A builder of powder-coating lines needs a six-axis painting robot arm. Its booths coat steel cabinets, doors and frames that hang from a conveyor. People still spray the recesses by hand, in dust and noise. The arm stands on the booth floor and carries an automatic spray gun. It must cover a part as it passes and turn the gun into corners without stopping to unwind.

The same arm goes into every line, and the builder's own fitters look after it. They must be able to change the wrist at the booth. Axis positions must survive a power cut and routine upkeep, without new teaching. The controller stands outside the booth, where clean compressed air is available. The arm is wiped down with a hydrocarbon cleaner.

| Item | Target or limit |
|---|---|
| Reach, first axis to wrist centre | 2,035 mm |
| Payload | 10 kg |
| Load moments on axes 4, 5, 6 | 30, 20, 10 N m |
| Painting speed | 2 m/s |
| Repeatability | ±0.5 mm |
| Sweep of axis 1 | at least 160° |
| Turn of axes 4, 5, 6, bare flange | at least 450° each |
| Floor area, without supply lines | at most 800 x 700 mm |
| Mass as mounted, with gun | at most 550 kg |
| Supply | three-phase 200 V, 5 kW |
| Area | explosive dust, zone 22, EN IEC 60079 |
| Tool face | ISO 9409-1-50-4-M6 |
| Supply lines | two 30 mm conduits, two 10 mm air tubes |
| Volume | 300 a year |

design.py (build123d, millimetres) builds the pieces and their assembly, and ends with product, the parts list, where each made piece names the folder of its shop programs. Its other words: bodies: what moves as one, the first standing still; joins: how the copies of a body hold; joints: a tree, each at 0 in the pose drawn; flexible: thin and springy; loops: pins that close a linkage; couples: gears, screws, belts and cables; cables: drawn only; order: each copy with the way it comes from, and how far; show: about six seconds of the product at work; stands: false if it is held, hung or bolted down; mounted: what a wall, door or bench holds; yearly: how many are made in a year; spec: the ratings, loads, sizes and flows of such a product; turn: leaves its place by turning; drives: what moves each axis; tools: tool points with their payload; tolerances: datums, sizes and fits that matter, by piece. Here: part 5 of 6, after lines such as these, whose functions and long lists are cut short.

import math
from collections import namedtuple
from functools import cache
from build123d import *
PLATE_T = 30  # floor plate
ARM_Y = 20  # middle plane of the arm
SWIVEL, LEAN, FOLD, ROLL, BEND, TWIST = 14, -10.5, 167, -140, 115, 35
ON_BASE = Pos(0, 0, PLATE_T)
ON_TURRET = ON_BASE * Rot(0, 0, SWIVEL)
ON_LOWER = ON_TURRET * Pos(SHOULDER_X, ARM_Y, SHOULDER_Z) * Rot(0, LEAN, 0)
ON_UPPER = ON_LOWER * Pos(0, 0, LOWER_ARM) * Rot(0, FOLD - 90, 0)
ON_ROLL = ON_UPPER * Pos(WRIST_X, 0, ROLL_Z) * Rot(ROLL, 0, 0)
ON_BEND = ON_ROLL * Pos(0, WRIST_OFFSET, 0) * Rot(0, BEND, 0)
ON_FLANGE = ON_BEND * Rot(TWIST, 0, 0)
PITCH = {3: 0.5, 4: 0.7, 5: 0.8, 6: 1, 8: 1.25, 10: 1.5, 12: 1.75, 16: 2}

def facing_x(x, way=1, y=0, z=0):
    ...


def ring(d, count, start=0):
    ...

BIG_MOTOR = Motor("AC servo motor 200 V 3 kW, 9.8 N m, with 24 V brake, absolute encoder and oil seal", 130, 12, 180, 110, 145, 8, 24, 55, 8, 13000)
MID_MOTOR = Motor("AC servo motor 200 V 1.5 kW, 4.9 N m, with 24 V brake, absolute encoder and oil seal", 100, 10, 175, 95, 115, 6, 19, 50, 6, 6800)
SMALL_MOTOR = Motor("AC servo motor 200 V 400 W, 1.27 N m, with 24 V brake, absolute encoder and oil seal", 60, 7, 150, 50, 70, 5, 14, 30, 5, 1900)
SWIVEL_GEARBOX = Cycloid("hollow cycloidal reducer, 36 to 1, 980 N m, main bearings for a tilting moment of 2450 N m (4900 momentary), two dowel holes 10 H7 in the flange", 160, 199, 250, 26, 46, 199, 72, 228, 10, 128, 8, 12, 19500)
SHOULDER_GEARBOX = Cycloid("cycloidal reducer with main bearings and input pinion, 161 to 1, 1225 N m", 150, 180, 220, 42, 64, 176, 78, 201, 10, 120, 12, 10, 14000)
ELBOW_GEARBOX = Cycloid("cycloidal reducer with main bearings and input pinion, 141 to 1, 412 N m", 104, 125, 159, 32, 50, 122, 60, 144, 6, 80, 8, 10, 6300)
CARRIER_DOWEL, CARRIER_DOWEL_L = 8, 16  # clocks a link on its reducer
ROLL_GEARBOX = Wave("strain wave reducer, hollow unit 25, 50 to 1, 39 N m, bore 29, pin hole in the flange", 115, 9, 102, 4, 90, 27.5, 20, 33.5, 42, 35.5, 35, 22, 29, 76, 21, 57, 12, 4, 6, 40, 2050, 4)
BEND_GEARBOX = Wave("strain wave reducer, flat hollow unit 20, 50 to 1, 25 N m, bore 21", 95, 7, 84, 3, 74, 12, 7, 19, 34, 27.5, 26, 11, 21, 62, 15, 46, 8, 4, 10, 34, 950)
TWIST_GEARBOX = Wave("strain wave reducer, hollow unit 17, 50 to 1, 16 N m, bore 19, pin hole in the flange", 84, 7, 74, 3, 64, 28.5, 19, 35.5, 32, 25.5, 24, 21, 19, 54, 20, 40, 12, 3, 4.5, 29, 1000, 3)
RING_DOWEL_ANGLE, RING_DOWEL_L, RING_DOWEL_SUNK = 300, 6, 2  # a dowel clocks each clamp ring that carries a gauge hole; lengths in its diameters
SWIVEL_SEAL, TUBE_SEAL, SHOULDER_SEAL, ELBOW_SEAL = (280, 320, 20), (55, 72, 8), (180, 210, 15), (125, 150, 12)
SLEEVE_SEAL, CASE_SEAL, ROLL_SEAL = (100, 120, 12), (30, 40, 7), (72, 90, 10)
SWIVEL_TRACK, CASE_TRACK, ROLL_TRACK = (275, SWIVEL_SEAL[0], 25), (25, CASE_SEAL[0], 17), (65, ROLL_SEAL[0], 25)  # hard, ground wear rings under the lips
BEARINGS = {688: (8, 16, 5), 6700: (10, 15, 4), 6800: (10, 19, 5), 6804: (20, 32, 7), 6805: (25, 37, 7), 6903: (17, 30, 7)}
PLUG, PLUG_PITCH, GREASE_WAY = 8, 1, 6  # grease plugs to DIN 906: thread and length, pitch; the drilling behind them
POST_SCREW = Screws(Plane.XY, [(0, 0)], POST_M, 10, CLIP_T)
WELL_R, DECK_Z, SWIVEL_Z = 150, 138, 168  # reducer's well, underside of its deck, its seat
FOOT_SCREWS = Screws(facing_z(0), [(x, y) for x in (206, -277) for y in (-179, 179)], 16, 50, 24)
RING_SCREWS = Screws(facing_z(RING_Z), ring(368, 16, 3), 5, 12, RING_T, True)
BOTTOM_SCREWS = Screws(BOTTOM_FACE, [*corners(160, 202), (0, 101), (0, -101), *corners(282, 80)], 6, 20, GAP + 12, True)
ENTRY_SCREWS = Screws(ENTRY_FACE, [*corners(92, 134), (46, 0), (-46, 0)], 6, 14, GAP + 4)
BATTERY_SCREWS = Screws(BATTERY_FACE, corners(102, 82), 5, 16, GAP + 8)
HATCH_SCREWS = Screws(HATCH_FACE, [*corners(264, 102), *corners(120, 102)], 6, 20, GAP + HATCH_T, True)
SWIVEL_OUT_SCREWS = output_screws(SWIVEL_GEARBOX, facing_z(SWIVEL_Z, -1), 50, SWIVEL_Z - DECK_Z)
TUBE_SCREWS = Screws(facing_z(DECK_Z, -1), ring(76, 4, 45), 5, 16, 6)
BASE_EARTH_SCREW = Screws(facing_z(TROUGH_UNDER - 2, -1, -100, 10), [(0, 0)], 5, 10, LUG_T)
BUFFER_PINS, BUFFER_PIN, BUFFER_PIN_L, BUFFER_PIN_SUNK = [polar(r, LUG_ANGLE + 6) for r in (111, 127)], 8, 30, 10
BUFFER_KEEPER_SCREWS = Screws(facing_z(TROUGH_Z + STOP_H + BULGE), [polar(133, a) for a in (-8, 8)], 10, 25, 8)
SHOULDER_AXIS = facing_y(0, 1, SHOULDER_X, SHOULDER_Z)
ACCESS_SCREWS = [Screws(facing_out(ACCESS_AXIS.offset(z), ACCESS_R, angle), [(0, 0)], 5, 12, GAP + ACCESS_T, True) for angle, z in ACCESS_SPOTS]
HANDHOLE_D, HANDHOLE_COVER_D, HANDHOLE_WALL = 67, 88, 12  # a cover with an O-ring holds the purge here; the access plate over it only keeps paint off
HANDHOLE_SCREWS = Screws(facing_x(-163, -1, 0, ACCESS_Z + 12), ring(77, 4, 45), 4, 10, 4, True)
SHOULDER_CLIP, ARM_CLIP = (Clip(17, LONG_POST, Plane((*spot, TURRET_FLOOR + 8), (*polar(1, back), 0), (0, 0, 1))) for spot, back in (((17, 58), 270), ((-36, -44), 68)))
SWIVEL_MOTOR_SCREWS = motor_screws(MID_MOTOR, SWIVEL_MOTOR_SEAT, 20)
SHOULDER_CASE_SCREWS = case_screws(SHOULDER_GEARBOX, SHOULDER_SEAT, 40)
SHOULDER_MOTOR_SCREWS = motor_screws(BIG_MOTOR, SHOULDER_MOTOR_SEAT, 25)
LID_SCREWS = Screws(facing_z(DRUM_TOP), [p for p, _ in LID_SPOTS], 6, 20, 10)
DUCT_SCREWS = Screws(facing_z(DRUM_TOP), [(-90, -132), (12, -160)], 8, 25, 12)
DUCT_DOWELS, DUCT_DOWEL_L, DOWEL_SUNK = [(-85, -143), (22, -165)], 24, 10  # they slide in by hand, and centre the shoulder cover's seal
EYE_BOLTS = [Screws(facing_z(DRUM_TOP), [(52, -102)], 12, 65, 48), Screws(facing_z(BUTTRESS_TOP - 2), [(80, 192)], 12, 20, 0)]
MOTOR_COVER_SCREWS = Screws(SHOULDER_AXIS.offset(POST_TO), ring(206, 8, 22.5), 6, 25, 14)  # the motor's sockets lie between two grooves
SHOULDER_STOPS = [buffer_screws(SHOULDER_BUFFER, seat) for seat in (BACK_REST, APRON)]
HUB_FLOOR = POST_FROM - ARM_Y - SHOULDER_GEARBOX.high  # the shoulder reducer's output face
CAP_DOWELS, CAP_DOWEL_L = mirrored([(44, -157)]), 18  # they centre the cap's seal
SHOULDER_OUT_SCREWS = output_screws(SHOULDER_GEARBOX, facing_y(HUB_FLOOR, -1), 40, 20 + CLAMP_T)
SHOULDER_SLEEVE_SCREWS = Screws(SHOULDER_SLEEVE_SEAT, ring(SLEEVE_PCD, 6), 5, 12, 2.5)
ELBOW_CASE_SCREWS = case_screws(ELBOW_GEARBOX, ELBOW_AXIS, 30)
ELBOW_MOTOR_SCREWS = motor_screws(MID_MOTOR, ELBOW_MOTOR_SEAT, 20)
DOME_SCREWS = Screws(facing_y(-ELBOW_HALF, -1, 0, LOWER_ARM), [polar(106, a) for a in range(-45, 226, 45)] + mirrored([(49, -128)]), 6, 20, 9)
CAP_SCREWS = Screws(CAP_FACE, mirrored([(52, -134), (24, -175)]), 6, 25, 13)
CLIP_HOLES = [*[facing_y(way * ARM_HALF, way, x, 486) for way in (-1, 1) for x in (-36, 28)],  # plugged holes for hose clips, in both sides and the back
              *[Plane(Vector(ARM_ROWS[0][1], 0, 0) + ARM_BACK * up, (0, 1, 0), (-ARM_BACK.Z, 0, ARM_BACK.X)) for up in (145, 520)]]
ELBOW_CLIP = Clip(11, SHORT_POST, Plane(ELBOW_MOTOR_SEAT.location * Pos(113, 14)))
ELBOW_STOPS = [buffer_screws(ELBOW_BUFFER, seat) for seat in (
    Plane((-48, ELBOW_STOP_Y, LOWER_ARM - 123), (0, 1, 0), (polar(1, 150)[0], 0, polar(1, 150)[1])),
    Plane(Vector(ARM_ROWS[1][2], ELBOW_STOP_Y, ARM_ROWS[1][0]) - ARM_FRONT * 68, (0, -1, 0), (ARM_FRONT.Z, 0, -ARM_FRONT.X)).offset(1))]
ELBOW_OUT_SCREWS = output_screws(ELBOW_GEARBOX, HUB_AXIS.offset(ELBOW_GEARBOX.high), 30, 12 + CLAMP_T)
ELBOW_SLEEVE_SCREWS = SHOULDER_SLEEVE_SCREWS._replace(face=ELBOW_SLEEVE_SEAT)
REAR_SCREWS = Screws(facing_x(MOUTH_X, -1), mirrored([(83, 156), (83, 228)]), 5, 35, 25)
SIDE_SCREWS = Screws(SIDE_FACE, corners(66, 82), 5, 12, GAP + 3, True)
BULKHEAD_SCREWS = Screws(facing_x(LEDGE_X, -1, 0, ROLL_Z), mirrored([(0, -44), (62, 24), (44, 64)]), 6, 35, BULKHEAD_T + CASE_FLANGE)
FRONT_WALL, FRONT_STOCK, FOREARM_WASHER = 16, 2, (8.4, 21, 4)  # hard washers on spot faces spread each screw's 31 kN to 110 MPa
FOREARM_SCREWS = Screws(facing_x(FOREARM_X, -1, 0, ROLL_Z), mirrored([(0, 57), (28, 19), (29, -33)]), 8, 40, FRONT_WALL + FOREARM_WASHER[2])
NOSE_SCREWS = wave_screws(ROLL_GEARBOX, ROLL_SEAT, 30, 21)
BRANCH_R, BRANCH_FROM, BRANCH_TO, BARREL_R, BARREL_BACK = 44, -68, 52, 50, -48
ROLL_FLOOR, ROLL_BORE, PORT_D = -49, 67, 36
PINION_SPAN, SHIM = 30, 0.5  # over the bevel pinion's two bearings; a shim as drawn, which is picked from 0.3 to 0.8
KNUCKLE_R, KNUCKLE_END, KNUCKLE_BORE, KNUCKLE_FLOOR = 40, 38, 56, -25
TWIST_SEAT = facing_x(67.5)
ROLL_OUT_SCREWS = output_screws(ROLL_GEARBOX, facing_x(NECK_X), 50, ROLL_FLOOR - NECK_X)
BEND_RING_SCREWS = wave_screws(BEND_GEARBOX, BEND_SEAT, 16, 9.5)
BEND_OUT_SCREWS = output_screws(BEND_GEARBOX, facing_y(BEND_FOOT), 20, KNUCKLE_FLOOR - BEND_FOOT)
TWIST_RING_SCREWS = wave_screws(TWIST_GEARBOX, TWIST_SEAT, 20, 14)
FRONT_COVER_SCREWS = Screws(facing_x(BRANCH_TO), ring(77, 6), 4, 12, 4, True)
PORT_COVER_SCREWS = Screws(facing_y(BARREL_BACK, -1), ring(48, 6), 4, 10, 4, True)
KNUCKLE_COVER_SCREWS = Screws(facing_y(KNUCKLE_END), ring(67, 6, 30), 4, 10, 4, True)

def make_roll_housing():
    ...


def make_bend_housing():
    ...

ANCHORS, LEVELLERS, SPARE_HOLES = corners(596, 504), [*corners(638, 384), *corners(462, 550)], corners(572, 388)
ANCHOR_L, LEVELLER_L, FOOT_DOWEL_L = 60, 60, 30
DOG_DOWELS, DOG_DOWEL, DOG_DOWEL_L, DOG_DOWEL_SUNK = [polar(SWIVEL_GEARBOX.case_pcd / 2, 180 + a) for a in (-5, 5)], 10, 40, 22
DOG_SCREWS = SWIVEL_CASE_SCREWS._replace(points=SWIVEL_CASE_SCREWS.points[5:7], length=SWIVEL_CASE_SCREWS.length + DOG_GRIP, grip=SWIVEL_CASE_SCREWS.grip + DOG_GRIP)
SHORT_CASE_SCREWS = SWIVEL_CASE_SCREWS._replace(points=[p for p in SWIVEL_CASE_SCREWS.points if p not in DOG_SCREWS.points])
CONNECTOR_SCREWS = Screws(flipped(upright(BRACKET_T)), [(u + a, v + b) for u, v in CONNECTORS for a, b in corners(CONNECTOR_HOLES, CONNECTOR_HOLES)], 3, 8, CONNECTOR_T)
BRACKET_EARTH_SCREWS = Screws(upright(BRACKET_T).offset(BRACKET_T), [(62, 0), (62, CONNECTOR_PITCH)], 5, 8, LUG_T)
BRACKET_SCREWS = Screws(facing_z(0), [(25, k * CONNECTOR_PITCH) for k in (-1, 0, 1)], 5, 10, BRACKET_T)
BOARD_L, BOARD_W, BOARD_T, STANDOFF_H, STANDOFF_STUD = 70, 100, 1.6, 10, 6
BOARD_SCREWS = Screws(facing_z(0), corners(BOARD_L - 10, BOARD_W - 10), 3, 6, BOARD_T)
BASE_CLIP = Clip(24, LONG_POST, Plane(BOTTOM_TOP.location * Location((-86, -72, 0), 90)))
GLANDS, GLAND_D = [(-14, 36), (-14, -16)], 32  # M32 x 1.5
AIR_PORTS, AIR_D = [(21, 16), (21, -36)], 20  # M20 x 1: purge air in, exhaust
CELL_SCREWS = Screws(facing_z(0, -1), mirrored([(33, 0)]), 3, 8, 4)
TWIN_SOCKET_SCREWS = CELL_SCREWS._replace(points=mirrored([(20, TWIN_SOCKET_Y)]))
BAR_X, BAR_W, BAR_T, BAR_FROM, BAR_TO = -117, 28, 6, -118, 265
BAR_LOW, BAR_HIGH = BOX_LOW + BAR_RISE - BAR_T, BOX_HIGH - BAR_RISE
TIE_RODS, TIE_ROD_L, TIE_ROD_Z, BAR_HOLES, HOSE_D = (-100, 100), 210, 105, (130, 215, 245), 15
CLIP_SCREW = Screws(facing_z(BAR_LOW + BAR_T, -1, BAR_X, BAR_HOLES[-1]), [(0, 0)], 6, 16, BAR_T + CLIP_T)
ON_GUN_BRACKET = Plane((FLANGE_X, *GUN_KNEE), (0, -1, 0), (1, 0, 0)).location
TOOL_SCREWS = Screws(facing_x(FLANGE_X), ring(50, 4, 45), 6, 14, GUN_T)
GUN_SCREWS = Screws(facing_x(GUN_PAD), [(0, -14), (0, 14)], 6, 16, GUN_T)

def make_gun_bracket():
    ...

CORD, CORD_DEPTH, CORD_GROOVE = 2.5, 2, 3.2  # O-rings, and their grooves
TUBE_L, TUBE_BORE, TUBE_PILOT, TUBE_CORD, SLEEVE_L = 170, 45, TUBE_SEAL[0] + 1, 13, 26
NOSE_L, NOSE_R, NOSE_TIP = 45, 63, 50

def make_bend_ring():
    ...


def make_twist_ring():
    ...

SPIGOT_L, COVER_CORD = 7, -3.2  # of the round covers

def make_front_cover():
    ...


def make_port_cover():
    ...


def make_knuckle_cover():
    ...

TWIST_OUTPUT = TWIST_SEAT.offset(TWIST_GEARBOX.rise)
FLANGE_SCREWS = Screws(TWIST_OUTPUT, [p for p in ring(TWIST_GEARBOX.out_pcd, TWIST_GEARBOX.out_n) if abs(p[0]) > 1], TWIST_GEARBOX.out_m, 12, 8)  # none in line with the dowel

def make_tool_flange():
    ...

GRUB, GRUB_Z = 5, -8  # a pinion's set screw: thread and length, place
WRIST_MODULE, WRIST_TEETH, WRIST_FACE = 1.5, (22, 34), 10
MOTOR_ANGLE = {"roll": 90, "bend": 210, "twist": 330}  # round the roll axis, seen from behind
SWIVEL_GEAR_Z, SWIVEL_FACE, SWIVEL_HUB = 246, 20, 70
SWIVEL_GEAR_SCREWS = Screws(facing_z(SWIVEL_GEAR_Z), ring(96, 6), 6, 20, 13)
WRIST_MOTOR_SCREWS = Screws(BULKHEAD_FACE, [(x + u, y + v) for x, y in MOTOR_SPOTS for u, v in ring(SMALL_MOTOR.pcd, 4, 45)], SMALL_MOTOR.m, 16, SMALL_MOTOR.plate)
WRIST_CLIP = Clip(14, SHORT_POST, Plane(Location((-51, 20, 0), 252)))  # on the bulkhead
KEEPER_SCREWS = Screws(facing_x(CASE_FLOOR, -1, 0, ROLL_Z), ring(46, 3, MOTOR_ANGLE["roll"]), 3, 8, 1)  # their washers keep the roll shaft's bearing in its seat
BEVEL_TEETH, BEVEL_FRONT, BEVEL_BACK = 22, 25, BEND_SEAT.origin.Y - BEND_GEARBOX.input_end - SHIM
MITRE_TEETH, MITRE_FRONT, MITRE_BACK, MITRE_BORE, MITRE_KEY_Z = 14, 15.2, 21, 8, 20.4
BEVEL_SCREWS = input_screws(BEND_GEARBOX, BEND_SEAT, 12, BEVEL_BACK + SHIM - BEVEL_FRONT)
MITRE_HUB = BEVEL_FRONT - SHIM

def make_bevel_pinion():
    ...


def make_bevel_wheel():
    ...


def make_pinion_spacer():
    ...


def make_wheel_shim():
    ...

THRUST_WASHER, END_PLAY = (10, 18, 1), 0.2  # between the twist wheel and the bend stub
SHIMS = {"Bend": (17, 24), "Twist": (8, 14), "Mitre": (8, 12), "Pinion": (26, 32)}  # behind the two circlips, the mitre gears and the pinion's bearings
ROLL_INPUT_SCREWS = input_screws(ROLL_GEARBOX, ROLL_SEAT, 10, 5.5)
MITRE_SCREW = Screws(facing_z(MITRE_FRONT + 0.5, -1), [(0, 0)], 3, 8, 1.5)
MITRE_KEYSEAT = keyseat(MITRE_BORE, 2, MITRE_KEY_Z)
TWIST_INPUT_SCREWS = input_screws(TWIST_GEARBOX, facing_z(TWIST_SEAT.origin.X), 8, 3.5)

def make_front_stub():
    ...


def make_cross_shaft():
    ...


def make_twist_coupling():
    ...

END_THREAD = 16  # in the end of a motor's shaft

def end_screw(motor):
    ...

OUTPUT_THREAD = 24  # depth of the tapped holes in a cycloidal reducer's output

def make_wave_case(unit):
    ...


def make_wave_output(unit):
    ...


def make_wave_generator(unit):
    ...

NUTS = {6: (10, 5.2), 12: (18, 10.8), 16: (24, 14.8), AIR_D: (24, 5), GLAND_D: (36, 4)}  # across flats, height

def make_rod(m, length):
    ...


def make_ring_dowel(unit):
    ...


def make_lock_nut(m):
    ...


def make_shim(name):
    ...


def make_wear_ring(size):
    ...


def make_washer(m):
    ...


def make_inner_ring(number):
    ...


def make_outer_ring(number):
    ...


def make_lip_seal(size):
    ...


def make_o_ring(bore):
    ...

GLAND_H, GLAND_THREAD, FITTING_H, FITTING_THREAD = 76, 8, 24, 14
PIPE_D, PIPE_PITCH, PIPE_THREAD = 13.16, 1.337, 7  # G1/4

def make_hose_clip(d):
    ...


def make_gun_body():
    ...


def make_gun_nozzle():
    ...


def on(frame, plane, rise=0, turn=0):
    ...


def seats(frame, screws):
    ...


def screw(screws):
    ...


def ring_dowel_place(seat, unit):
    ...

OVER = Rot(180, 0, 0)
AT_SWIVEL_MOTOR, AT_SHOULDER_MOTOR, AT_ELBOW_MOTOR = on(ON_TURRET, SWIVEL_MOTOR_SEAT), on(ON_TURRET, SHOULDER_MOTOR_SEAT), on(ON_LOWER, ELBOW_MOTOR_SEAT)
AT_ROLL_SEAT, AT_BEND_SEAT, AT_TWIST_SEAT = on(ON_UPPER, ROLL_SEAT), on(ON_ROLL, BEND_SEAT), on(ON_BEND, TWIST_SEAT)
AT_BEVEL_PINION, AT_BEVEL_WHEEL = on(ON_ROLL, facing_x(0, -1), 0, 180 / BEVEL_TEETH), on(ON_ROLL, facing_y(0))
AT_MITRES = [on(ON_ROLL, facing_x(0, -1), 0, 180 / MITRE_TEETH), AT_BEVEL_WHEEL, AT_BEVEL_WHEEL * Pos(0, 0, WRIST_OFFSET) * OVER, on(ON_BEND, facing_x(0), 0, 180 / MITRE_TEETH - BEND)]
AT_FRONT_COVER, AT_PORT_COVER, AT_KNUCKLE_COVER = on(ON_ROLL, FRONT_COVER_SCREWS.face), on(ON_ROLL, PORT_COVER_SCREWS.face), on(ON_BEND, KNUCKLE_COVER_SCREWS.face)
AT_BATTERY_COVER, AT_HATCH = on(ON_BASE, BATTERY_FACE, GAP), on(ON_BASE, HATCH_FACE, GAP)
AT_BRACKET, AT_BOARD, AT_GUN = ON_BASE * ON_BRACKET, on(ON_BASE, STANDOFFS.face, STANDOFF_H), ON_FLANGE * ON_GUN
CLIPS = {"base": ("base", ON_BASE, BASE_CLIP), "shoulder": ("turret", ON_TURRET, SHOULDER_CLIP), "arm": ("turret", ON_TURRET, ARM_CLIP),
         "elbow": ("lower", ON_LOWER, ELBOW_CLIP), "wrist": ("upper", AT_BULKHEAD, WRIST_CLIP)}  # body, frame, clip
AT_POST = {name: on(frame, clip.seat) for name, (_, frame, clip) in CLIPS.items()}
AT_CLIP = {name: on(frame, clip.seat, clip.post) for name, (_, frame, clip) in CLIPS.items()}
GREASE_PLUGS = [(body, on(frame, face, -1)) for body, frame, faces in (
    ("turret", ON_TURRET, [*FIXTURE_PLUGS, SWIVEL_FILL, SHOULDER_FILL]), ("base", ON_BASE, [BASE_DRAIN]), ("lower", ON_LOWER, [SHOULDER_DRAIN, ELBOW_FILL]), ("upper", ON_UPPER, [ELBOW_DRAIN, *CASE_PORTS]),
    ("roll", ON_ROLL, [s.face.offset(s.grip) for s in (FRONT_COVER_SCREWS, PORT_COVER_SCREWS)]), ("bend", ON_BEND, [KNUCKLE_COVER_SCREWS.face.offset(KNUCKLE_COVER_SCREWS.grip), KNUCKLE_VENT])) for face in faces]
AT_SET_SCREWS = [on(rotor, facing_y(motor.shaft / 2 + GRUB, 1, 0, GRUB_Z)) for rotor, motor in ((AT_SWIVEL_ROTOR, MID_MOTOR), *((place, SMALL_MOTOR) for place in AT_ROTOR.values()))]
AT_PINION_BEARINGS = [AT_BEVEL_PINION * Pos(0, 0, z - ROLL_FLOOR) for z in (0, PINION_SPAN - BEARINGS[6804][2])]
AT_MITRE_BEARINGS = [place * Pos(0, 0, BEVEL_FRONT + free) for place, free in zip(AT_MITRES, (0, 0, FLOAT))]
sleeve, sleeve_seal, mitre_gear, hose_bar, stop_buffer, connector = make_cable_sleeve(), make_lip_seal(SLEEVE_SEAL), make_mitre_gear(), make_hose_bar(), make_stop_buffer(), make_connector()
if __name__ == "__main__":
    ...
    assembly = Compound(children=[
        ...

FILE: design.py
        ring_dowel_place(AT_ROLL_SEAT, ROLL_GEARBOX) * make_ring_dowel(ROLL_GEARBOX),  # Nose dowel-1
        AT_ROLL_SEAT * Pos(0, 0, NOSE_L - 0.5) * OVER * make_lip_seal(ROLL_SEAL),  # Roll seal-1
        ON_ROLL * make_roll_housing(),  # Roll housing-1
        on(ON_ROLL, facing_x(BRANCH_FROM, -1)) * make_wear_ring(ROLL_TRACK),  # Roll wear ring-1
        AT_PINION_BEARINGS[0] * Pos(0, 0, BEARINGS[6804][2]) * make_pinion_spacer(),  # Pinion spacer-1
        AT_PINION_BEARINGS[0] * Pos(0, 0, PINION_SPAN) * make_shim("Pinion"),  # Pinion shim-1
        AT_BEVEL_WHEEL * Pos(0, 0, BEVEL_BACK) * make_wheel_shim(),  # Wheel shim-1
        *[place * Pos(0, 0, MITRE_HUB) * make_shim("Mitre") for place in AT_MITRES],  # Mitre shim
        *[place * make_inner_ring(6804) for place in AT_PINION_BEARINGS],  # Pinion bearing inner
        *[place * make_outer_ring(6804) for place in AT_PINION_BEARINGS],  # Pinion bearing outer
        AT_BEVEL_PINION * make_bevel_pinion(),  # Bevel pinion-1
        AT_BEVEL_WHEEL * make_bevel_wheel(),  # Bevel wheel-1
        AT_MITRES[0] * make_front_stub(),  # Front stub-1
        AT_MITRES[1] * make_cross_shaft(),  # Cross shaft-1
        AT_MITRES[3] * make_twist_coupling(),  # Twist coupling-1
        *[place * mitre_gear for place in AT_MITRES],  # Mitre gear
        *[place * Pos(0, 0, MITRE_FRONT) * OVER * make_washer(MITRE_SCREW.m) for place in AT_MITRES],  # Mitre washer
        *[place * make_inner_ring(6800) for place in AT_MITRE_BEARINGS],  # Mitre bearing inner
        *[place * make_outer_ring(6800) for place in AT_MITRE_BEARINGS],  # Mitre bearing outer
        AT_FRONT_COVER * make_front_cover(),  # Front cover-1
        AT_FRONT_COVER * Pos(0, 0, COVER_CORD) * make_o_ring(ROLL_BORE),  # Front O-ring-1
        AT_PORT_COVER * make_port_cover(),  # Port cover-1
        AT_PORT_COVER * Pos(0, 0, COVER_CORD) * make_o_ring(PORT_D),  # Port O-ring-1
        AT_BEND_SEAT * make_wave_generator(BEND_GEARBOX),  # Bend wave generator-1
        AT_BEND_SEAT * make_wave_case(BEND_GEARBOX),  # Bend reducer case-1
        AT_BEND_SEAT * Rot(0, 0, BEND) * make_wave_output(BEND_GEARBOX),  # Bend reducer output-1
        AT_BEND_SEAT * make_bend_ring(),  # Bend ring-1
        ON_BEND * make_bend_housing(),  # Bend housing-1
        AT_KNUCKLE_COVER * make_knuckle_cover(),  # Knuckle cover-1
        AT_KNUCKLE_COVER * Pos(0, 0, COVER_CORD) * make_o_ring(KNUCKLE_BORE),  # Knuckle O-ring-1
        AT_MITRES[3] * Pos(0, 0, TWIST_SEAT.origin.X) * make_wave_generator(TWIST_GEARBOX),  # Twist wave generator-1
        AT_TWIST_SEAT * make_wave_case(TWIST_GEARBOX),  # Twist reducer case-1
        on(ON_FLANGE, TWIST_SEAT) * make_wave_output(TWIST_GEARBOX),  # Twist reducer output-1
        AT_TWIST_SEAT * make_twist_ring(),  # Twist ring-1
        ring_dowel_place(AT_TWIST_SEAT, TWIST_GEARBOX) * make_ring_dowel(TWIST_GEARBOX),  # Twist ring dowel-1
        on(ON_FLANGE, TWIST_OUTPUT) * make_tool_flange(),  # Tool flange-1

        ON_FLANGE * ON_GUN_BRACKET * make_gun_bracket(),  # Gun bracket-1
        AT_GUN * make_gun_body(),  # Gun body-1
        AT_GUN * make_gun_nozzle(),  # Gun nozzle-1
        *[ON_UPPER * Pos(BAR_X, 0, z) * hose_bar for z in (BAR_LOW, BAR_HIGH)],  # Hose bar
        *[ON_UPPER * Pos(BAR_X, y, TIE_ROD_Z + TIE_ROD_L) * make_rod(6, TIE_ROD_L) for y in TIE_RODS],  # Tie rod
        *[ON_UPPER * Pos(BAR_X, y, z) * Rot(turn, 0, 0) * make_lock_nut(6) for z, turn in ((BAR_LOW, 180), (BAR_HIGH + BAR_T, 0)) for y in TIE_RODS],  # Tie rod nut
        on(ON_UPPER, CLIP_SCREW.face, BAR_T) * make_hose_clip(HOSE_D),  # Hose clip-1
        on(ON_UPPER, CLIP_SCREW.face) * OVER * make_lock_nut(6),  # Clip nut-1

        *[place * screw(FOOT_SCREWS) for place in seats(ON_BASE, FOOT_SCREWS)],  # Foot screw
        *[place * screw(RING_SCREWS) for place in seats(ON_BASE, RING_SCREWS)],  # Ring screw
        *[place * screw(BOTTOM_SCREWS) for place in seats(ON_BASE, BOTTOM_SCREWS)],  # Bottom cover screw
        *[place * screw(ENTRY_SCREWS) for place in seats(ON_BASE, ENTRY_SCREWS)],  # Entry plate screw
        *[place * screw(BATTERY_SCREWS) for place in seats(ON_BASE, BATTERY_SCREWS)],  # Battery cover screw
        *[place * screw(CELL_SCREWS) for place in seats(AT_BATTERY_COVER, CELL_SCREWS)],  # Battery screw
        *[place * screw(BRACKET_SCREWS) for place in seats(AT_BRACKET, BRACKET_SCREWS)],  # Bracket screw
        *[place * screw(CONNECTOR_SCREWS) for place in seats(AT_BRACKET, CONNECTOR_SCREWS)],  # Connector screw
        *[place * screw(BASE_EARTH_SCREW) for place in seats(ON_BASE, BASE_EARTH_SCREW)],  # Base earth screw
        *[place * screw(BRACKET_EARTH_SCREWS) for place in seats(AT_BRACKET, BRACKET_EARTH_SCREWS)],  # Bracket earth screw
        *[seats(place, POST_SCREW)[0] * screw(POST_SCREW) for place in AT_CLIP.values()],  # Harness clip screw
        *[place * screw(BUFFER_KEEPER_SCREWS) for place in seats(ON_BASE, BUFFER_KEEPER_SCREWS)],  # Buffer keeper screw
        *[place * screw(TWIN_SOCKET_SCREWS) for place in seats(AT_BATTERY_COVER, TWIN_SOCKET_SCREWS)],  # Twin socket screw
        *[place * screw(HATCH_SCREWS) for place in seats(ON_BASE, HATCH_SCREWS)],  # Hatch screw
        *[place * screw(BOARD_SCREWS) for place in seats(AT_BOARD, BOARD_SCREWS)],  # Board screw
        *[place * screw(TUBE_SCREWS) for place in seats(ON_BASE, TUBE_SCREWS)],  # Tube screw
        *[place * screw(SWIVEL_OUT_SCREWS) for place in seats(ON_BASE, SWIVEL_OUT_SCREWS)],  # Swivel carrier screw
        *[place * screw(SHORT_CASE_SCREWS) for place in seats(ON_TURRET, SHORT_CASE_SCREWS)],  # Swivel case screw
        *[place * screw(DOG_SCREWS) for place in seats(ON_TURRET, DOG_SCREWS)],  # Dog screw
        *[place * screw(SWIVEL_GEAR_SCREWS) for place in seats(ON_TURRET, SWIVEL_GEAR_SCREWS)],  # Swivel gear screw
        *[place * screw(SWIVEL_MOTOR_SCREWS) for place in seats(ON_TURRET, SWIVEL_MOTOR_SCREWS)],  # Swivel motor screw
        *[place * screw(LID_SCREWS) for place in seats(ON_TURRET, LID_SCREWS)],  # Lid screw

        *[place * screw(HANDHOLE_SCREWS) for place in seats(ON_TURRET, HANDHOLE_SCREWS)],  # Handhole screw
        *[place * screw(DUCT_SCREWS) for place in seats(ON_TURRET, DUCT_SCREWS)],  # Shoulder cover screw
        *[place * screw(MOTOR_COVER_SCREWS) for place in seats(ON_TURRET, MOTOR_COVER_SCREWS)],  # Motor cover screw
        *[place * screw(SHOULDER_MOTOR_SCREWS) for place in seats(ON_TURRET, SHOULDER_MOTOR_SCREWS)],  # Shoulder motor screw
        *[place * screw(SHOULDER_CASE_SCREWS) for place in seats(ON_TURRET, SHOULDER_CASE_SCREWS)],  # Shoulder case screw
        seats(AT_SHOULDER_MOTOR, end_screw(BIG_MOTOR))[0] * screw(end_screw(BIG_MOTOR)),  # Shoulder pinion screw-1
        seats(AT_ELBOW_MOTOR, end_screw(MID_MOTOR))[0] * screw(end_screw(MID_MOTOR)),  # Elbow pinion screw-1
        *[place * screw(SHOULDER_OUT_SCREWS) for place in seats(ON_LOWER, SHOULDER_OUT_SCREWS)],  # Shoulder carrier screw
        *[place * screw(SHOULDER_SLEEVE_SCREWS) for place in seats(ON_LOWER, SHOULDER_SLEEVE_SCREWS)],  # Shoulder sleeve screw
        *[place * screw(ELBOW_MOTOR_SCREWS) for place in seats(ON_LOWER, ELBOW_MOTOR_SCREWS)],  # Elbow motor screw
        *[place * screw(ELBOW_CASE_SCREWS) for place in seats(ON_LOWER, ELBOW_CASE_SCREWS)],  # Elbow case screw
        *[place * screw(DOME_SCREWS) for place in seats(ON_LOWER, DOME_SCREWS)],  # Dome screw
        *[place * screw(CAP_SCREWS) for place in seats(ON_LOWER, CAP_SCREWS)],  # Cap screw
        *[place * screw(ELBOW_OUT_SCREWS) for place in seats(ON_UPPER, ELBOW_OUT_SCREWS)],  # Elbow carrier screw
        *[place * screw(ELBOW_SLEEVE_SCREWS) for place in seats(ON_UPPER, ELBOW_SLEEVE_SCREWS)],  # Elbow sleeve screw
        *[place * screw(SIDE_SCREWS) for place in seats(ON_UPPER, SIDE_SCREWS)],  # Side cover screw
        *[place * screw(REAR_SCREWS) for place in seats(ON_UPPER, REAR_SCREWS)],  # Rear cover screw
        *[place * screw(FOREARM_SCREWS) for place in seats(ON_UPPER, FOREARM_SCREWS)],  # Forearm screw
        *[place * screw(BULKHEAD_SCREWS) for place in seats(ON_UPPER, BULKHEAD_SCREWS)],  # Bulkhead screw
        *[place * screw(WRIST_MOTOR_SCREWS) for place in seats(ON_UPPER, WRIST_MOTOR_SCREWS)],  # Wrist motor screw
        *[place * screw(NOSE_SCREWS) for place in seats(ON_UPPER, NOSE_SCREWS)],  # Nose screw
        *[place * screw(CLIP_SCREW) for place in seats(ON_UPPER, CLIP_SCREW)],  # Clip screw
        *[place * screw(ROLL_INPUT_SCREWS) for place in seats(ON_UPPER, ROLL_INPUT_SCREWS)],  # Roll coupling screw
        *[place * screw(ROLL_OUT_SCREWS) for place in seats(ON_ROLL, ROLL_OUT_SCREWS)],  # Roll output screw
        *[place * screw(FRONT_COVER_SCREWS) for place in seats(ON_ROLL, FRONT_COVER_SCREWS)],  # Front cover screw
        *[place * screw(PORT_COVER_SCREWS) for place in seats(ON_ROLL, PORT_COVER_SCREWS)],  # Port cover screw
        *[place * screw(BEND_RING_SCREWS) for place in seats(ON_ROLL, BEND_RING_SCREWS)],  # Bend ring screw
        *[place * screw(BEVEL_SCREWS) for place in seats(ON_ROLL, BEVEL_SCREWS)],  # Bevel wheel screw
        *[place * screw(BEND_OUT_SCREWS) for place in seats(ON_BEND, BEND_OUT_SCREWS)],  # Bend output screw
        *[place * screw(KNUCKLE_COVER_SCREWS) for place in seats(ON_BEND, KNUCKLE_COVER_SCREWS)],  # Knuckle cover screw
        *[place * screw(TWIST_RING_SCREWS) for place in seats(ON_BEND, TWIST_RING_SCREWS)],  # Twist ring screw
        *[place * screw(TWIST_INPUT_SCREWS) for place in seats(AT_MITRES[3], TWIST_INPUT_SCREWS)],  # Twist coupling screw
        *[place * screw(FLANGE_SCREWS) for place in seats(ON_FLANGE, FLANGE_SCREWS)],  # Flange screw
        *[place * screw(TOOL_SCREWS) for place in seats(ON_FLANGE, TOOL_SCREWS)],  # Tool screw
        *[place * screw(GUN_SCREWS) for place in seats(AT_GUN, GUN_SCREWS)],  # Gun screw
        *[seats(ON_TURRET, s)[0] * screw(s) for s in ACCESS_SCREWS],  # Access plate screw
        *[place * screw(s) for s in SHOULDER_STOPS for place in seats(ON_TURRET, s)],  # Shoulder buffer screw
        *[place * screw(s) for s in ELBOW_STOPS for place in seats(ON_LOWER, s)],  # Elbow buffer screw
        *[place * screw(KEEPER_SCREWS) for place in seats(ON_UPPER, KEEPER_SCREWS)],  # Keeper screw
        *[seats(place, MITRE_SCREW)[0] * screw(MITRE_SCREW) for place in AT_MITRES],  # Mitre screw
    ])


# ---------------------------------------------------------------- the product
# Cap screws are class 12.9. Every screw is set in medium threadlocker, which also seals the holes that go through.
SCREW_SETS = {  # the body that they move with, their frame and their pattern
    "Foot screw": ("base", ON_BASE, FOOT_SCREWS),
    "Ring screw": ("base", ON_BASE, RING_SCREWS),
    "Bottom cover screw": ("base", ON_BASE, BOTTOM_SCREWS),
    "Entry plate screw": ("base", ON_BASE, ENTRY_SCREWS),
    "Battery cover screw": ("base", ON_BASE, BATTERY_SCREWS),
    "Battery screw": ("base", AT_BATTERY_COVER, CELL_SCREWS),
    "Bracket screw": ("base", AT_BRACKET, BRACKET_SCREWS),
    "Connector screw": ("base", AT_BRACKET, CONNECTOR_SCREWS),
    "Base earth screw": ("base", ON_BASE, BASE_EARTH_SCREW),
    "Bracket earth screw": ("base", AT_BRACKET, BRACKET_EARTH_SCREWS),
    "Buffer keeper screw": ("base", ON_BASE, BUFFER_KEEPER_SCREWS),
    "Twin socket screw": ("base", AT_BATTERY_COVER, TWIN_SOCKET_SCREWS),
    "Hatch screw": ("base", ON_BASE, HATCH_SCREWS),
    "Board screw": ("base", AT_BOARD, BOARD_SCREWS),
    "Tube screw": ("base", ON_BASE, TUBE_SCREWS),
    "Swivel carrier screw": ("base", ON_BASE, SWIVEL_OUT_SCREWS),
    "Swivel case screw": ("turret", ON_TURRET, SHORT_CASE_SCREWS),
    "Dog screw": ("turret", ON_TURRET, DOG_SCREWS),
    "Swivel gear screw": ("swivel input", ON_TURRET, SWIVEL_GEAR_SCREWS),
    "Swivel motor screw": ("turret", ON_TURRET, SWIVEL_MOTOR_SCREWS),
    "Lid screw": ("turret", ON_TURRET, LID_SCREWS),
    "Handhole screw": ("turret", ON_TURRET, HANDHOLE_SCREWS),
    "Shoulder cover screw": ("turret", ON_TURRET, DUCT_SCREWS),
    "Motor cover screw": ("turret", ON_TURRET, MOTOR_COVER_SCREWS),
    "Shoulder motor screw": ("turret", ON_TURRET, SHOULDER_MOTOR_SCREWS),
    "Shoulder case screw": ("turret", ON_TURRET, SHOULDER_CASE_SCREWS),
    "Shoulder pinion screw": ("shoulder rotor", AT_SHOULDER_MOTOR, end_screw(BIG_MOTOR)),
    "Elbow pinion screw": ("elbow rotor", AT_ELBOW_MOTOR, end_screw(MID_MOTOR)),
    "Shoulder carrier screw": ("lower", ON_LOWER, SHOULDER_OUT_SCREWS),
    "Shoulder sleeve screw": ("lower", ON_LOWER, SHOULDER_SLEEVE_SCREWS),
    "Elbow motor screw": ("lower", ON_LOWER, ELBOW_MOTOR_SCREWS),
    "Elbow case screw": ("lower", ON_LOWER, ELBOW_CASE_SCREWS),
    "Dome screw": ("lower", ON_LOWER, DOME_SCREWS),
    "Cap screw": ("lower", ON_LOWER, CAP_SCREWS),
    "Elbow carrier screw": ("upper", ON_UPPER, ELBOW_OUT_SCREWS),
    "Elbow sleeve screw": ("upper", ON_UPPER, ELBOW_SLEEVE_SCREWS),
    "Side cover screw": ("upper", ON_UPPER, SIDE_SCREWS),
    "Rear cover screw": ("upper", ON_UPPER, REAR_SCREWS),
    "Forearm screw": ("upper", ON_UPPER, FOREARM_SCREWS),
    "Bulkhead screw": ("upper", ON_UPPER, BULKHEAD_SCREWS),
    "Keeper screw": ("upper", ON_UPPER, KEEPER_SCREWS),
    "Wrist motor screw": ("upper", ON_UPPER, WRIST_MOTOR_SCREWS),
    "Nose screw": ("upper", ON_UPPER, NOSE_SCREWS),
    "Clip screw": ("upper", ON_UPPER, CLIP_SCREW),
    "Roll coupling screw": ("roll shaft", ON_UPPER, ROLL_INPUT_SCREWS),
    "Roll output screw": ("roll", ON_ROLL, ROLL_OUT_SCREWS),
    "Front cover screw": ("roll", ON_ROLL, FRONT_COVER_SCREWS),
    "Port cover screw": ("roll", ON_ROLL, PORT_COVER_SCREWS),
    "Bend ring screw": ("roll", ON_ROLL, BEND_RING_SCREWS),
    "Bevel wheel screw": ("bend input", ON_ROLL, BEVEL_SCREWS),
    "Bend output screw": ("bend", ON_BEND, BEND_OUT_SCREWS),
    "Knuckle cover screw": ("bend", ON_BEND, KNUCKLE_COVER_SCREWS),
    "Twist ring screw": ("bend", ON_BEND, TWIST_RING_SCREWS),
    "Twist coupling screw": ("twist input", AT_MITRES[3], TWIST_INPUT_SCREWS),
    "Flange screw": ("flange", ON_FLANGE, FLANGE_SCREWS),
    "Tool screw": ("flange", ON_FLANGE, TOOL_SCREWS),
    "Gun screw": ("flange", AT_GUN, GUN_SCREWS),
}


def copies(name, count):
    return [f"{name}-{k}" for k in range(1, count + 1)]


def named(*names):
    """Copies by their names; a name without a number is the only copy."""
    return [name if name[-1].isdigit() or name[0] == "@" else name + "-1" for name in names]


def heading(place, along=(0, 0, 1)):
    return list((place * Pos(*along)).position - place.position)


def made(material, finish, *names, **more):
    return {name: {"folder": name.lower().replace(" ", "_"), "material": material, "finish": finish, **more} for name in names}


def bought(name, material, finish, grams, *threads):
    return {"bought": name, "material": material, "finish": finish, "grams": round(grams, 1), **({"threads": list(threads)} if threads else {})}


def thread(d, start, end, at=(0, 0), male=False, pitch=None):
    return {"male": male, "d": d, "pitch": pitch or PITCH[d], "from": [*at, start], "to": [*at, end]}


def motor_pieces(name, motor):
    return {f"{name} motor case": bought(motor.name, "steel", "black paint", 0.94 * motor.grams),
            f"{name} motor rotor": bought(motor.name, "steel", "steel", 0.06 * motor.grams, thread(motor.m, -motor.reach, END_THREAD - motor.reach))}


def cycloid_pieces(name, unit, *input_threads):
    return {f"{name} reducer case": bought(unit.name, "steel", "blackened steel", 0.48 * unit.grams),
            f"{name} reducer carrier": bought(unit.name, "steel", "steel", 0.49 * unit.grams, *[thread(unit.out_m, 0, OUTPUT_THREAD, p) for p in ring(unit.out_pcd, unit.out_n)]),
            f"{name} reducer input": bought(unit.name, "steel", "steel", 0.03 * unit.grams, *input_threads)}


def wave_pieces(name, unit):
    return {f"{name} reducer case": bought(unit.name, "steel", "blackened steel", 0.72 * unit.grams),
            f"{name} reducer output": bought(unit.name, "steel", "steel", 0.22 * unit.grams, *[thread(unit.out_m, unit.rise, unit.rise - unit.out_depth, p) for p in ring(unit.out_pcd, unit.out_n)]),
            f"{name} wave generator": bought(unit.name, "steel", "steel", 0.06 * unit.grams, *[thread(3, -unit.input_end, -unit.depth - 0.1, p) for p in ring(unit.input_pcd, 6)])}


def seal_piece(size):
    """Its lip faces the grease, or the purged room; the dust lip and the grease between the lips are left out"""
    return bought("rotary shaft seal {} x {} x {}, type AS with dust lip, fkm".format(*size), "rubber FKM", "black rubber", 0.0017 * (size[1] ** 2 - size[0] ** 2) * size[2])


def wear_ring_piece(size):
    return bought("seal wear ring {} x {} x {}, shrink fit, 60 HRC, plunge-ground".format(*size), "bearing steel 100Cr6", "steel", 0.0061 * (size[1] ** 2 - size[0] ** 2) * size[2])


def hinge(name, on_body, moves, place, *span):
    return {"name": name, "type": "hinge", "on": on_body, "moves": moves, "at": list(place.position), "axis": heading(place), **({"range": list(span)} if span else {})}


def spindle(name, on_body, place):
    return hinge(name, on_body, name, place)


def couple(follows, drive, ratio, follower, driver, **more):
    return {"follows": follows, "drive": drive, "ratio": ratio, "between": named(follower, driver), **more}


def servo(joint, motor, copy, rated, peak, speed, **more):
    return {"joint": joint, "by": [f"{motor} motor case-{copy}", f"{motor} motor rotor-{copy}"], "rated": rated, "peak": peak, "speed": speed, "brake": True, **more}


def put(place, travel, *names):
    """Comes along the place's z axis: from above, or with a negative travel from below."""
    return {"put": named(*names), "from": heading(place, (0, 0, math.copysign(1, travel))), "travel": abs(travel)}


def fasten(name, travel=0):
    _, frame, screws = SCREW_SETS[name]
    return put(on(frame, screws.face), travel or screws.length + 20, *copies(name, len(screws.points)))


def group(name, first, *steps):
    return {"group": name, "steps": [{"put": named(*first)}, *steps]}


def rings(name, copy=1):
    return f"{name} bearing inner-{copy}", f"{name} bearing outer-{copy}"


def motor_parts(name, copy=1):
    return f"{name} motor case-{copy}", f"{name} motor rotor-{copy}"


def fit_buffers(name, frame, stops):
    return [put(on(frame, stop.face), 60, *names) for k, stop in enumerate(stops, 1) for names in ([f"{name} buffer-{k}"], [f"{name} buffer screw-{n}" for n in (2 * k - 1, 2 * k)])]


def fit_plugs(body):
    return [put(place, 20, f"Grease plug-{k}") for k, (owner, place) in enumerate(GREASE_PLUGS, 1) if owner == body]


def fit_clip(name, travel):
    return [put(AT_POST[name], travel, piece) for piece in CLIP_PIECES[name]]


def motor_group(axis, motor, copy, rotor, set_screw):
    return group(f"{axis} motor", motor_parts(motor, copy), put(rotor, -60, f"{axis.title()} pinion"), put(AT_SET_SCREWS[set_screw - 1], 15, f"Pinion set screw-{set_screw}"))


def lay_key(shaft, seat, travel, name):
    return {"put": [name], "path": [heading(shaft, (seat.depth + 0.5, 0, 0)), heading(shaft, (0, 0, -travel))]}


def fit_mitre(copy, travel=30):
    place = AT_MITRES[copy - 1]
    return [put(place, -travel, f"Mitre shim-{copy}"), lay_key(place, MITRE_KEYSEAT, travel, f"Small key-{copy}"), *[put(place, -travel, f"Mitre {name}-{copy}") for name in ("gear", "washer", "screw")]]


def close(gasket_name, cover, screws, travel=60):
    place = on(SCREW_SETS[screws][1], SCREW_SETS[screws][2].face)
    return [put(place, travel, gasket_name), put(place, travel, cover), fasten(screws, travel)]


BLUE = "#1f5596 paint"
GUN = "automatic powder spray gun, 80 kV"
GLAND = "brass cable gland M32 x 1.5 with ferrule for 30 mm conduit, cable 14 to 21 mm, IP68"
CLIP_PIECES = {name: named(post, clip, f"Harness clip screw-{k}") for k, (name, post, clip) in enumerate(zip(
    CLIPS, [*copies("Long clip post", 3), *copies("Short clip post", 2)], ["Harness clip", *copies("Turret clip", 2), "Elbow clip", "Wrist clip"]), 1)}
UPWARD, SIDEWAYS, FORWARD = Location(), on(ON_TURRET, SHOULDER_AXIS, HUB_FLOOR + ARM_Y + 30), AT_ROLL_SEAT
SPUR_RATIO = WRIST_TEETH[1] / WRIST_TEETH[0]
STROKES = [(-39, 46, -87, 128, -44, 125), (9, 51, -95, 151, -41, 164), (9, 50, -114, 155, -23, 167), (-38, 43, -103, 125, -27, 123), (0, 0, 0, 0, 0, 0)]
BODIES = {
    "base": named("Floor plate", "Base"),
    "turret": named("Turret", "Swivel reducer case", "Stop dog", "Arm motor case-1", "Tube seal", "Lid gasket", "Turret lid", "Access gasket", "Access plate", *copies("Access plate screw", 4),
                    *copies("Dog dowel", 2), "Handhole cover", "Handhole O-ring", "Swivel wear ring", *copies("Shoulder buffer", 2), *copies("Shoulder buffer screw", 4), *copies("Cover dowel", 2),
                    "Long eye bolt", "Eye bolt", "Shoulder motor case", "Shoulder reducer case", "Motor cover gasket", "Motor cover", "Duct gasket", "Duct grommet", "Shoulder cover", "Sleeve seal-1"),
    "swivel input": named("Swivel reducer input", "Swivel gear"),
    "swivel rotor": named("Arm motor rotor-1", "Swivel pinion", "Pinion set screw-1"),
    "shoulder rotor": named("Shoulder motor rotor", "Shoulder reducer input"),
    "lower": named("Lower arm", "Shoulder reducer carrier", "Shoulder seal", "Cable sleeve-1", "Shoulder clamp ring", "Carrier dowel-2", *copies("Blanking screw", len(CLIP_HOLES)),
                   *copies("Elbow buffer", 2), *copies("Elbow buffer screw", 4), *copies("Cap dowel", 2),
                   "Arm motor case-2", "Elbow reducer case", "Dome gasket", "Elbow dome", "Cap gasket", "Cap grommet", "Elbow cap", "Sleeve seal-2"),
    "elbow rotor": named("Arm motor rotor-2", "Elbow reducer input"),
    "upper": named("Wrist motor housing", "Elbow reducer carrier", "Elbow seal", "Cable sleeve-2", "Elbow clamp ring", "Carrier dowel-3", *copies("Keeper washer", 3), "Side gasket", "Side cover", "Rear gasket", "Rear cover", "Forearm",
                   *copies("Forearm dowel", 2), *copies("Bulkhead dowel", 2), "Gear case", "Bulkhead", *copies("Wrist motor case", 3), "Twist shaft bearing outer", "Roll shaft bearing outer",
                   "Gear case seal", *copies("Forearm washer", 5), "Roll reducer case", "Nose", "Nose dowel", "Roll seal", *copies("Hose bar", 2), *copies("Tie rod", 2), *copies("Tie rod nut", 4), "Hose clip", "Clip nut"),
    **{f"{axis} rotor": named(f"Wrist motor rotor-{k}", f"{axis.title()} pinion", f"Pinion set screw-{k + 1}") for k, axis in enumerate(MOTOR_ANGLE, 1)},
    "roll shaft": named("Roll tube", "Roll stub", "Roll socket", "Stub wear ring", "Roll coupling", "Roll wheel", "Large key-1", "Roll wave generator", "Roll shaft bearing inner", "Bend shaft bearing outer"),
    "bend shaft": named("Bend tube", "Bend stub", "Bend socket", "Bend wheel", "Large key-2", "Bend shim", "Bend circlip", "Bend shaft bearing inner", "Guide bearing outer-1"),
    "twist shaft": named("Twist tube", "Twist stub", "Twist socket", "Twist wheel", "Small key-5", "Twist shim", "Twist circlip", "Thrust washer", "Twist shaft bearing inner", "Guide bearing inner-1"),
    "roll": named("Roll housing", "Roll reducer output", "Roll wear ring", "Pinion shim", *copies("Pinion bearing outer", 2), "Front cover", "Front O-ring", "Port cover", "Port O-ring", "Bend reducer case", "Bend ring"),
    "bevel pinion": named("Bevel pinion", "Pinion spacer", *copies("Pinion bearing inner", 2), "Mitre bearing outer-1", "Guide bearing outer-2"),
    "front stub": named("Front stub", "Mitre bearing inner-1", "Guide bearing inner-2", "Mitre gear-1"),
    "cross mitre": named("Mitre gear-2"),
    "bend input": named("Bend wave generator", "Bevel wheel", "Wheel shim", "Mitre bearing outer-2"),
    "bend": named("Bend housing", "Bend reducer output", "Mitre bearing outer-3", "Knuckle cover", "Knuckle O-ring", "Twist reducer case", "Twist ring", "Twist ring dowel"),
    "cross shaft": named("Cross shaft", "Mitre bearing inner-2", "Mitre bearing inner-3", "Mitre gear-3"),
    "twist input": named("Twist wave generator", "Twist coupling", "Mitre gear-4"),
    "flange": named("Tool flange", "Twist reducer output", "Gun bracket", "Gun body", "Gun nozzle"),
}
for number, body in enumerate(("front stub", "cross shaft", "cross shaft", "twist input"), 1):
    BODIES[body] += [f"{name}-{number}" for name in ("Small key", "Mitre shim", "Mitre washer", "Mitre screw")]
for number, (body, _) in enumerate(GREASE_PLUGS, 1):
    BODIES[body].append(f"Grease plug-{number}")
for clip_name, (body, _, _) in CLIPS.items():
    BODIES[body] += CLIP_PIECES[clip_name]
for set_name, (body, _, screw_set) in SCREW_SETS.items():
    BODIES[body] += copies(set_name, len(screw_set.points))

product = {
    "name": "Six-axis painting robot",
    "yearly": 300,
    "pieces": {
        **made("cast iron", BLUE, "Base"),
        **made("ductile iron", BLUE, "Turret"),
        **made("aluminium A356", BLUE, "Turret lid", "Motor cover", "Shoulder cover", "Lower arm", "Elbow dome", "Elbow cap", "Wrist motor housing", "Rear cover", "Forearm", "Roll housing", "Bend housing"),
        **made("mild steel S235", "#bdbcae paint", "Floor plate", threads=[thread(12, PLATE_T, 0, p) for p in LEVELLERS]),
        **made("mild steel S235", BLUE, "Swivel ring", "Bottom cover", "Hatch", "Battery cover", "Side cover", "Access plate"),
        **made("mild steel S235", "zinc steel", "Connector bracket", "Entry plate"),
        **made("steel C45", "zinc steel", "Stop dog"),
        **made("structural steel S355", "zinc steel", "Hose bar", "Shoulder clamp ring", "Elbow clamp ring", "Buffer keeper"),
        **made("stainless steel 304", "stainless steel", "Gun bracket", "Wheel shim"),
        **made("aluminium 6061-T6", BLUE, "Nose", "Bend ring", "Twist ring", "Front cover", "Port cover", "Knuckle cover", "Handhole cover"),
        **made("aluminium 6061-T6", "aluminium", "Gear case", "Bulkhead"),
        **made("steel C45", "blackened steel", "Cable tube", "Cable sleeve"),
        **made("steel C45", "brass", "Tool flange"),
        **made("alloy steel 42CrMo4", "steel", "Cross shaft", "Twist coupling", "Roll coupling", "Front stub"),
        **made("structural steel S355", "steel", "Roll tube", "Bend tube", "Twist tube", "Roll stub", "Bend stub", "Twist stub", "Roll socket", "Bend socket", "Twist socket", "Pinion spacer"),
        **made("case-hardening steel 16MnCr5", "steel", "Swivel gear", "Swivel pinion", "Roll pinion", "Bend pinion", "Twist pinion", "Roll wheel", "Bend wheel", "Twist wheel", "Bevel pinion", "Bevel wheel", "Mitre gear"),
        **made("rubber FKM", "black rubber", *[f"{name} gasket" for name in ("Bottom", "Entry", "Hatch", "Battery", "Access", "Lid", "Duct", "Motor cover", "Dome", "Cap", "Side", "Rear")]),
        **made("rubber NBR", "black rubber", "Duct grommet", "Cap grommet"),
        **made("TPU", "#1f5596 plastic", "Stop buffer", "Shoulder buffer", "Elbow buffer"),
        **made("FR4", "green plastic", "Encoder board"),
        **motor_pieces("Shoulder", BIG_MOTOR), **motor_pieces("Arm", MID_MOTOR), **motor_pieces("Wrist", SMALL_MOTOR),
        **cycloid_pieces("Swivel", SWIVEL_GEARBOX, *[thread(6, SWIVEL_GEAR_Z - SWIVEL_Z, SWIVEL_GEAR_Z - SWIVEL_Z - 10, p) for p in SWIVEL_GEAR_SCREWS.points]),
        **cycloid_pieces("Shoulder", SHOULDER_GEARBOX), **cycloid_pieces("Elbow", ELBOW_GEARBOX),
        **wave_pieces("Roll", ROLL_GEARBOX), **wave_pieces("Bend", BEND_GEARBOX), **wave_pieces("Twist", TWIST_GEARBOX),
        **{f"{name} seal": seal_piece(size) for name, size in (("Swivel", SWIVEL_SEAL), ("Tube", TUBE_SEAL), ("Shoulder", SHOULDER_SEAL), ("Elbow", ELBOW_SEAL), ("Sleeve", SLEEVE_SEAL), ("Gear case", CASE_SEAL), ("Roll", ROLL_SEAL))},
        **{f"{name} wear ring": wear_ring_piece(size) for name, size in (("Swivel", SWIVEL_TRACK), ("Stub", CASE_TRACK), ("Roll", ROLL_TRACK))},
        # The ball bearings are sealed and greased for life.
        **{f"{name} bearing {part}": {"bought": f"BEARING {size}"} for name, size in (("Twist shaft", 688), ("Bend shaft", 6903), ("Roll shaft", 6805), ("Pinion", 6804), ("Mitre", 6800)) for part in ("inner", "outer")},
        **{f"Guide bearing {part}": bought("deep groove ball bearing 6700-2RS, {} x {} x {}".format(*BEARINGS[6700]), "bearing steel 100Cr6", "steel", 1) for part in ("inner", "outer")},
        **{f"{name} O-ring": {"bought": f"ORING {bore - 2 * CORD_DEPTH}x{CORD}"} for name, bore in (("Tube", TUBE_PILOT), ("Front", ROLL_BORE), ("Port", PORT_D), ("Knuckle", KNUCKLE_BORE), ("Handhole", HANDHOLE_D))},
        **{name: {"bought": f"{'ISO7380' if s.button else 'ISO4762'} M{s.m}x{s.length}"}
           for name, s in (*((name, s) for name, (_, _, s) in SCREW_SETS.items()), ("Access plate screw", ACCESS_SCREWS[0]), ("Mitre screw", MITRE_SCREW), ("Harness clip screw", POST_SCREW),
                           ("Shoulder buffer screw", SHOULDER_STOPS[0]), ("Elbow buffer screw", ELBOW_STOPS[0]))},
        **{name: {"bought": size} for name, size in (
            ("Anchor stud", f"ROD M16x{ANCHOR_L}"),  # a bonded anchor, drawn without the 125 mm that stand in the floor
            ("Anchor nut", "ISO4032 M16"), ("Levelling screw", f"ISO4026 M12x{LEVELLER_L}"), ("Levelling nut", "ISO4032 M12"),
            ("Foot dowel", f"ISO2338 12x{FOOT_DOWEL_L}"), ("Foot washer", "ISO7089 M16"), ("Forearm dowel", "ISO2338 6x20"), ("Bulkhead dowel", "ISO2338 6x32"),
            ("Cap dowel", f"ISO2338 6x{CAP_DOWEL_L}"), ("Carrier dowel", f"ISO2338 {CARRIER_DOWEL}x{CARRIER_DOWEL_L}"), ("Buffer pin", f"ISO2338 {BUFFER_PIN}x{BUFFER_PIN_L}"),
            ("Pinion set screw", f"ISO4026 M{GRUB}x{GRUB}"), ("Blanking screw", "ISO4026 M6x8"),
            ("Tie rod", f"ROD M6x{TIE_ROD_L}"), ("Tie rod nut", "ISO7040 M6"), ("Clip nut", "ISO7040 M6"))},
        **{f"{name} washer": bought("large plain washer for M3, 3.2 x 12 x 1", "steel", "zinc steel", 0.8) for name in ("Mitre", "Keeper")},
        "Thrust washer": bought("plain bearing thrust washer {} x {} x {}, self-lubricating polymer".format(*THRUST_WASHER), "plastic", "dark grey plastic", 0.3),
        "Cover dowel": bought(f"dowel pin with pulling thread ISO 8735 6 x {DUCT_DOWEL_L}", "steel", "steel", 4.7),
        "Dog dowel": bought(f"hardened dowel pin {DOG_DOWEL} m6 x {DOG_DOWEL_L}, steel, ISO 8734", "steel", "steel", 24.6),
        **{f"{name} dowel": {"bought": f"ISO2338 {unit.pin}x{RING_DOWEL_L * unit.pin}"} for name, unit in (("Nose", ROLL_GEARBOX), ("Twist ring", TWIST_GEARBOX))},
        "Forearm washer": bought("thick plain washer DIN 7349 {} x {} x {}, steel, 300 HV".format(*FOREARM_WASHER), "steel", "zinc steel", 9.1),
        "Small key": bought("parallel key DIN6885 A 2 x 2 x 8, steel C45", "steel C45", "steel", 0.2),
        "Large key": bought("parallel key DIN6885 A 3 x 3 x 10, steel C45", "steel C45", "steel", 0.7),
        "Bend circlip": {**bought("shaft circlip DIN 471 17 x 1, groove 16.2 x 1.1", "spring steel", "blackened steel", 0.8), "flexible": True},
        "Twist circlip": {**bought("shaft circlip DIN 471 8 x 0.8, groove 7.6 x 0.9", "spring steel", "blackened steel", 0.2), "flexible": True},
        # The two eye bolts carry the robot on upright slings, from a spreader.
        "Eye bolt": bought("eye bolt DIN580 M12, 340 kg, steel C15E", "forged steel C15E", BLUE, 163, thread(12, 0, -EYE_BOLTS[1].length, male=True)),
        "Long eye bolt": bought("long-shank eye bolt M12 x 65, 340 kg, steel C15E", "forged steel C15E", BLUE, 200, thread(12, 0, -EYE_BOLTS[0].length, male=True)),
        **{f"{name} shim": bought(f"shim ring {bore} x {outside} x {SHIM}, steel", "steel", "steel", 0.0031 * (outside ** 2 - bore ** 2)) for name, (bore, outside) in SHIMS.items()},

        "Grease plug": bought("taper screw plug DIN906 M8x1, steel, hexagon socket 4", "mild steel S235", BLUE, 2.5, {**thread(PLUG, 0, -PLUG, male=True, pitch=PLUG_PITCH), "taper": "1:16"}),
        "Earth terminal": bought("bare ring terminal 6 mm2, M5", "copper, tinned", "tin", 2.2),
        "Cable gland": bought(GLAND, "brass", "nickel", 270, thread(GLAND_D, 0, -GLAND_THREAD, male=True, pitch=1.5)),
        **{f"{name} gland seal": bought(GLAND, "rubber NBR", "black rubber", 6) for name in ("Signal", "Power")},
        "Gland locknut": bought("brass locknut M32 x 1.5", "brass", "nickel", 8, thread(GLAND_D, 0, NUTS[GLAND_D][1], pitch=1.5)),
        "Purge fitting": bought("push-in bulkhead fitting M20 x 1 with seal, 10 mm tube to G1/4 female, 10 bar", "brass", "nickel", 62, thread(AIR_D, 0, -FITTING_THREAD, male=True, pitch=1),
                                thread(PIPE_D, -FITTING_THREAD, PIPE_THREAD + 3 - FITTING_THREAD, pitch=PIPE_PITCH)),
        "Fitting locknut": bought("brass locknut M20 x 1", "brass", "nickel", 8, thread(AIR_D, 0, NUTS[AIR_D][1], pitch=1)),
        "Purge distributor": bought("push-in distributor G1/4, three outlets for 4 mm tube, 10 bar", "plastic", "black plastic", 24, thread(PIPE_D, 0, -PIPE_THREAD, male=True, pitch=PIPE_PITCH)),
        "Standoff": bought("brass board spacer M3 x 10 with stud", "brass", "brass", 2.2, thread(3, 0, -STANDOFF_STUD, male=True), thread(3, STANDOFF_H, STANDOFF_H - STANDOFF_STUD)),
        "Power connector": bought("keyed circular connector MIL-DTL-5015 24-10, flange socket with plug, 500 V, 7 poles of 46 A", "aluminium", "dark grey paint", 170),  # the two are keyed differently
        "Wrist connector": bought("keyed circular connector MIL-DTL-5015 24-28, flange socket with plug, 250 V, 24 poles of 13 A", "aluminium", "dark grey paint", 150),
        "Signal connector": bought("keyed circular connector MIL-DTL-5015 24-5, flange socket with plug, 16 poles of 13 A, screened", "aluminium", "dark grey paint", 140),
        "Twin socket": bought("keyed twin socket with screw flange, 2 x 2 poles, 50 V 2 A", "plastic", "white plastic", 5),
        "Encoder battery": bought("intrinsically safe lithium battery pack 3.6 V 4.8 Ah, potted with its 100 ohm limiting resistor and fuse, with two leads and plug", "plastic", "black plastic", 80),
        "Hose clip": bought("rubber-lined steel hose clip 15 x 15 for an M6 screw", "steel", "zinc steel", 12),
        **{f"{name} clip": bought(f"rubber-lined steel cable clip {clip.d} x 15 for an M6 screw", "steel", "zinc steel", 3 + 0.6 * clip.d)
           for name, clip in (("Harness", BASE_CLIP), ("Turret", ARM_CLIP), ("Elbow", ELBOW_CLIP), ("Wrist", WRIST_CLIP))},
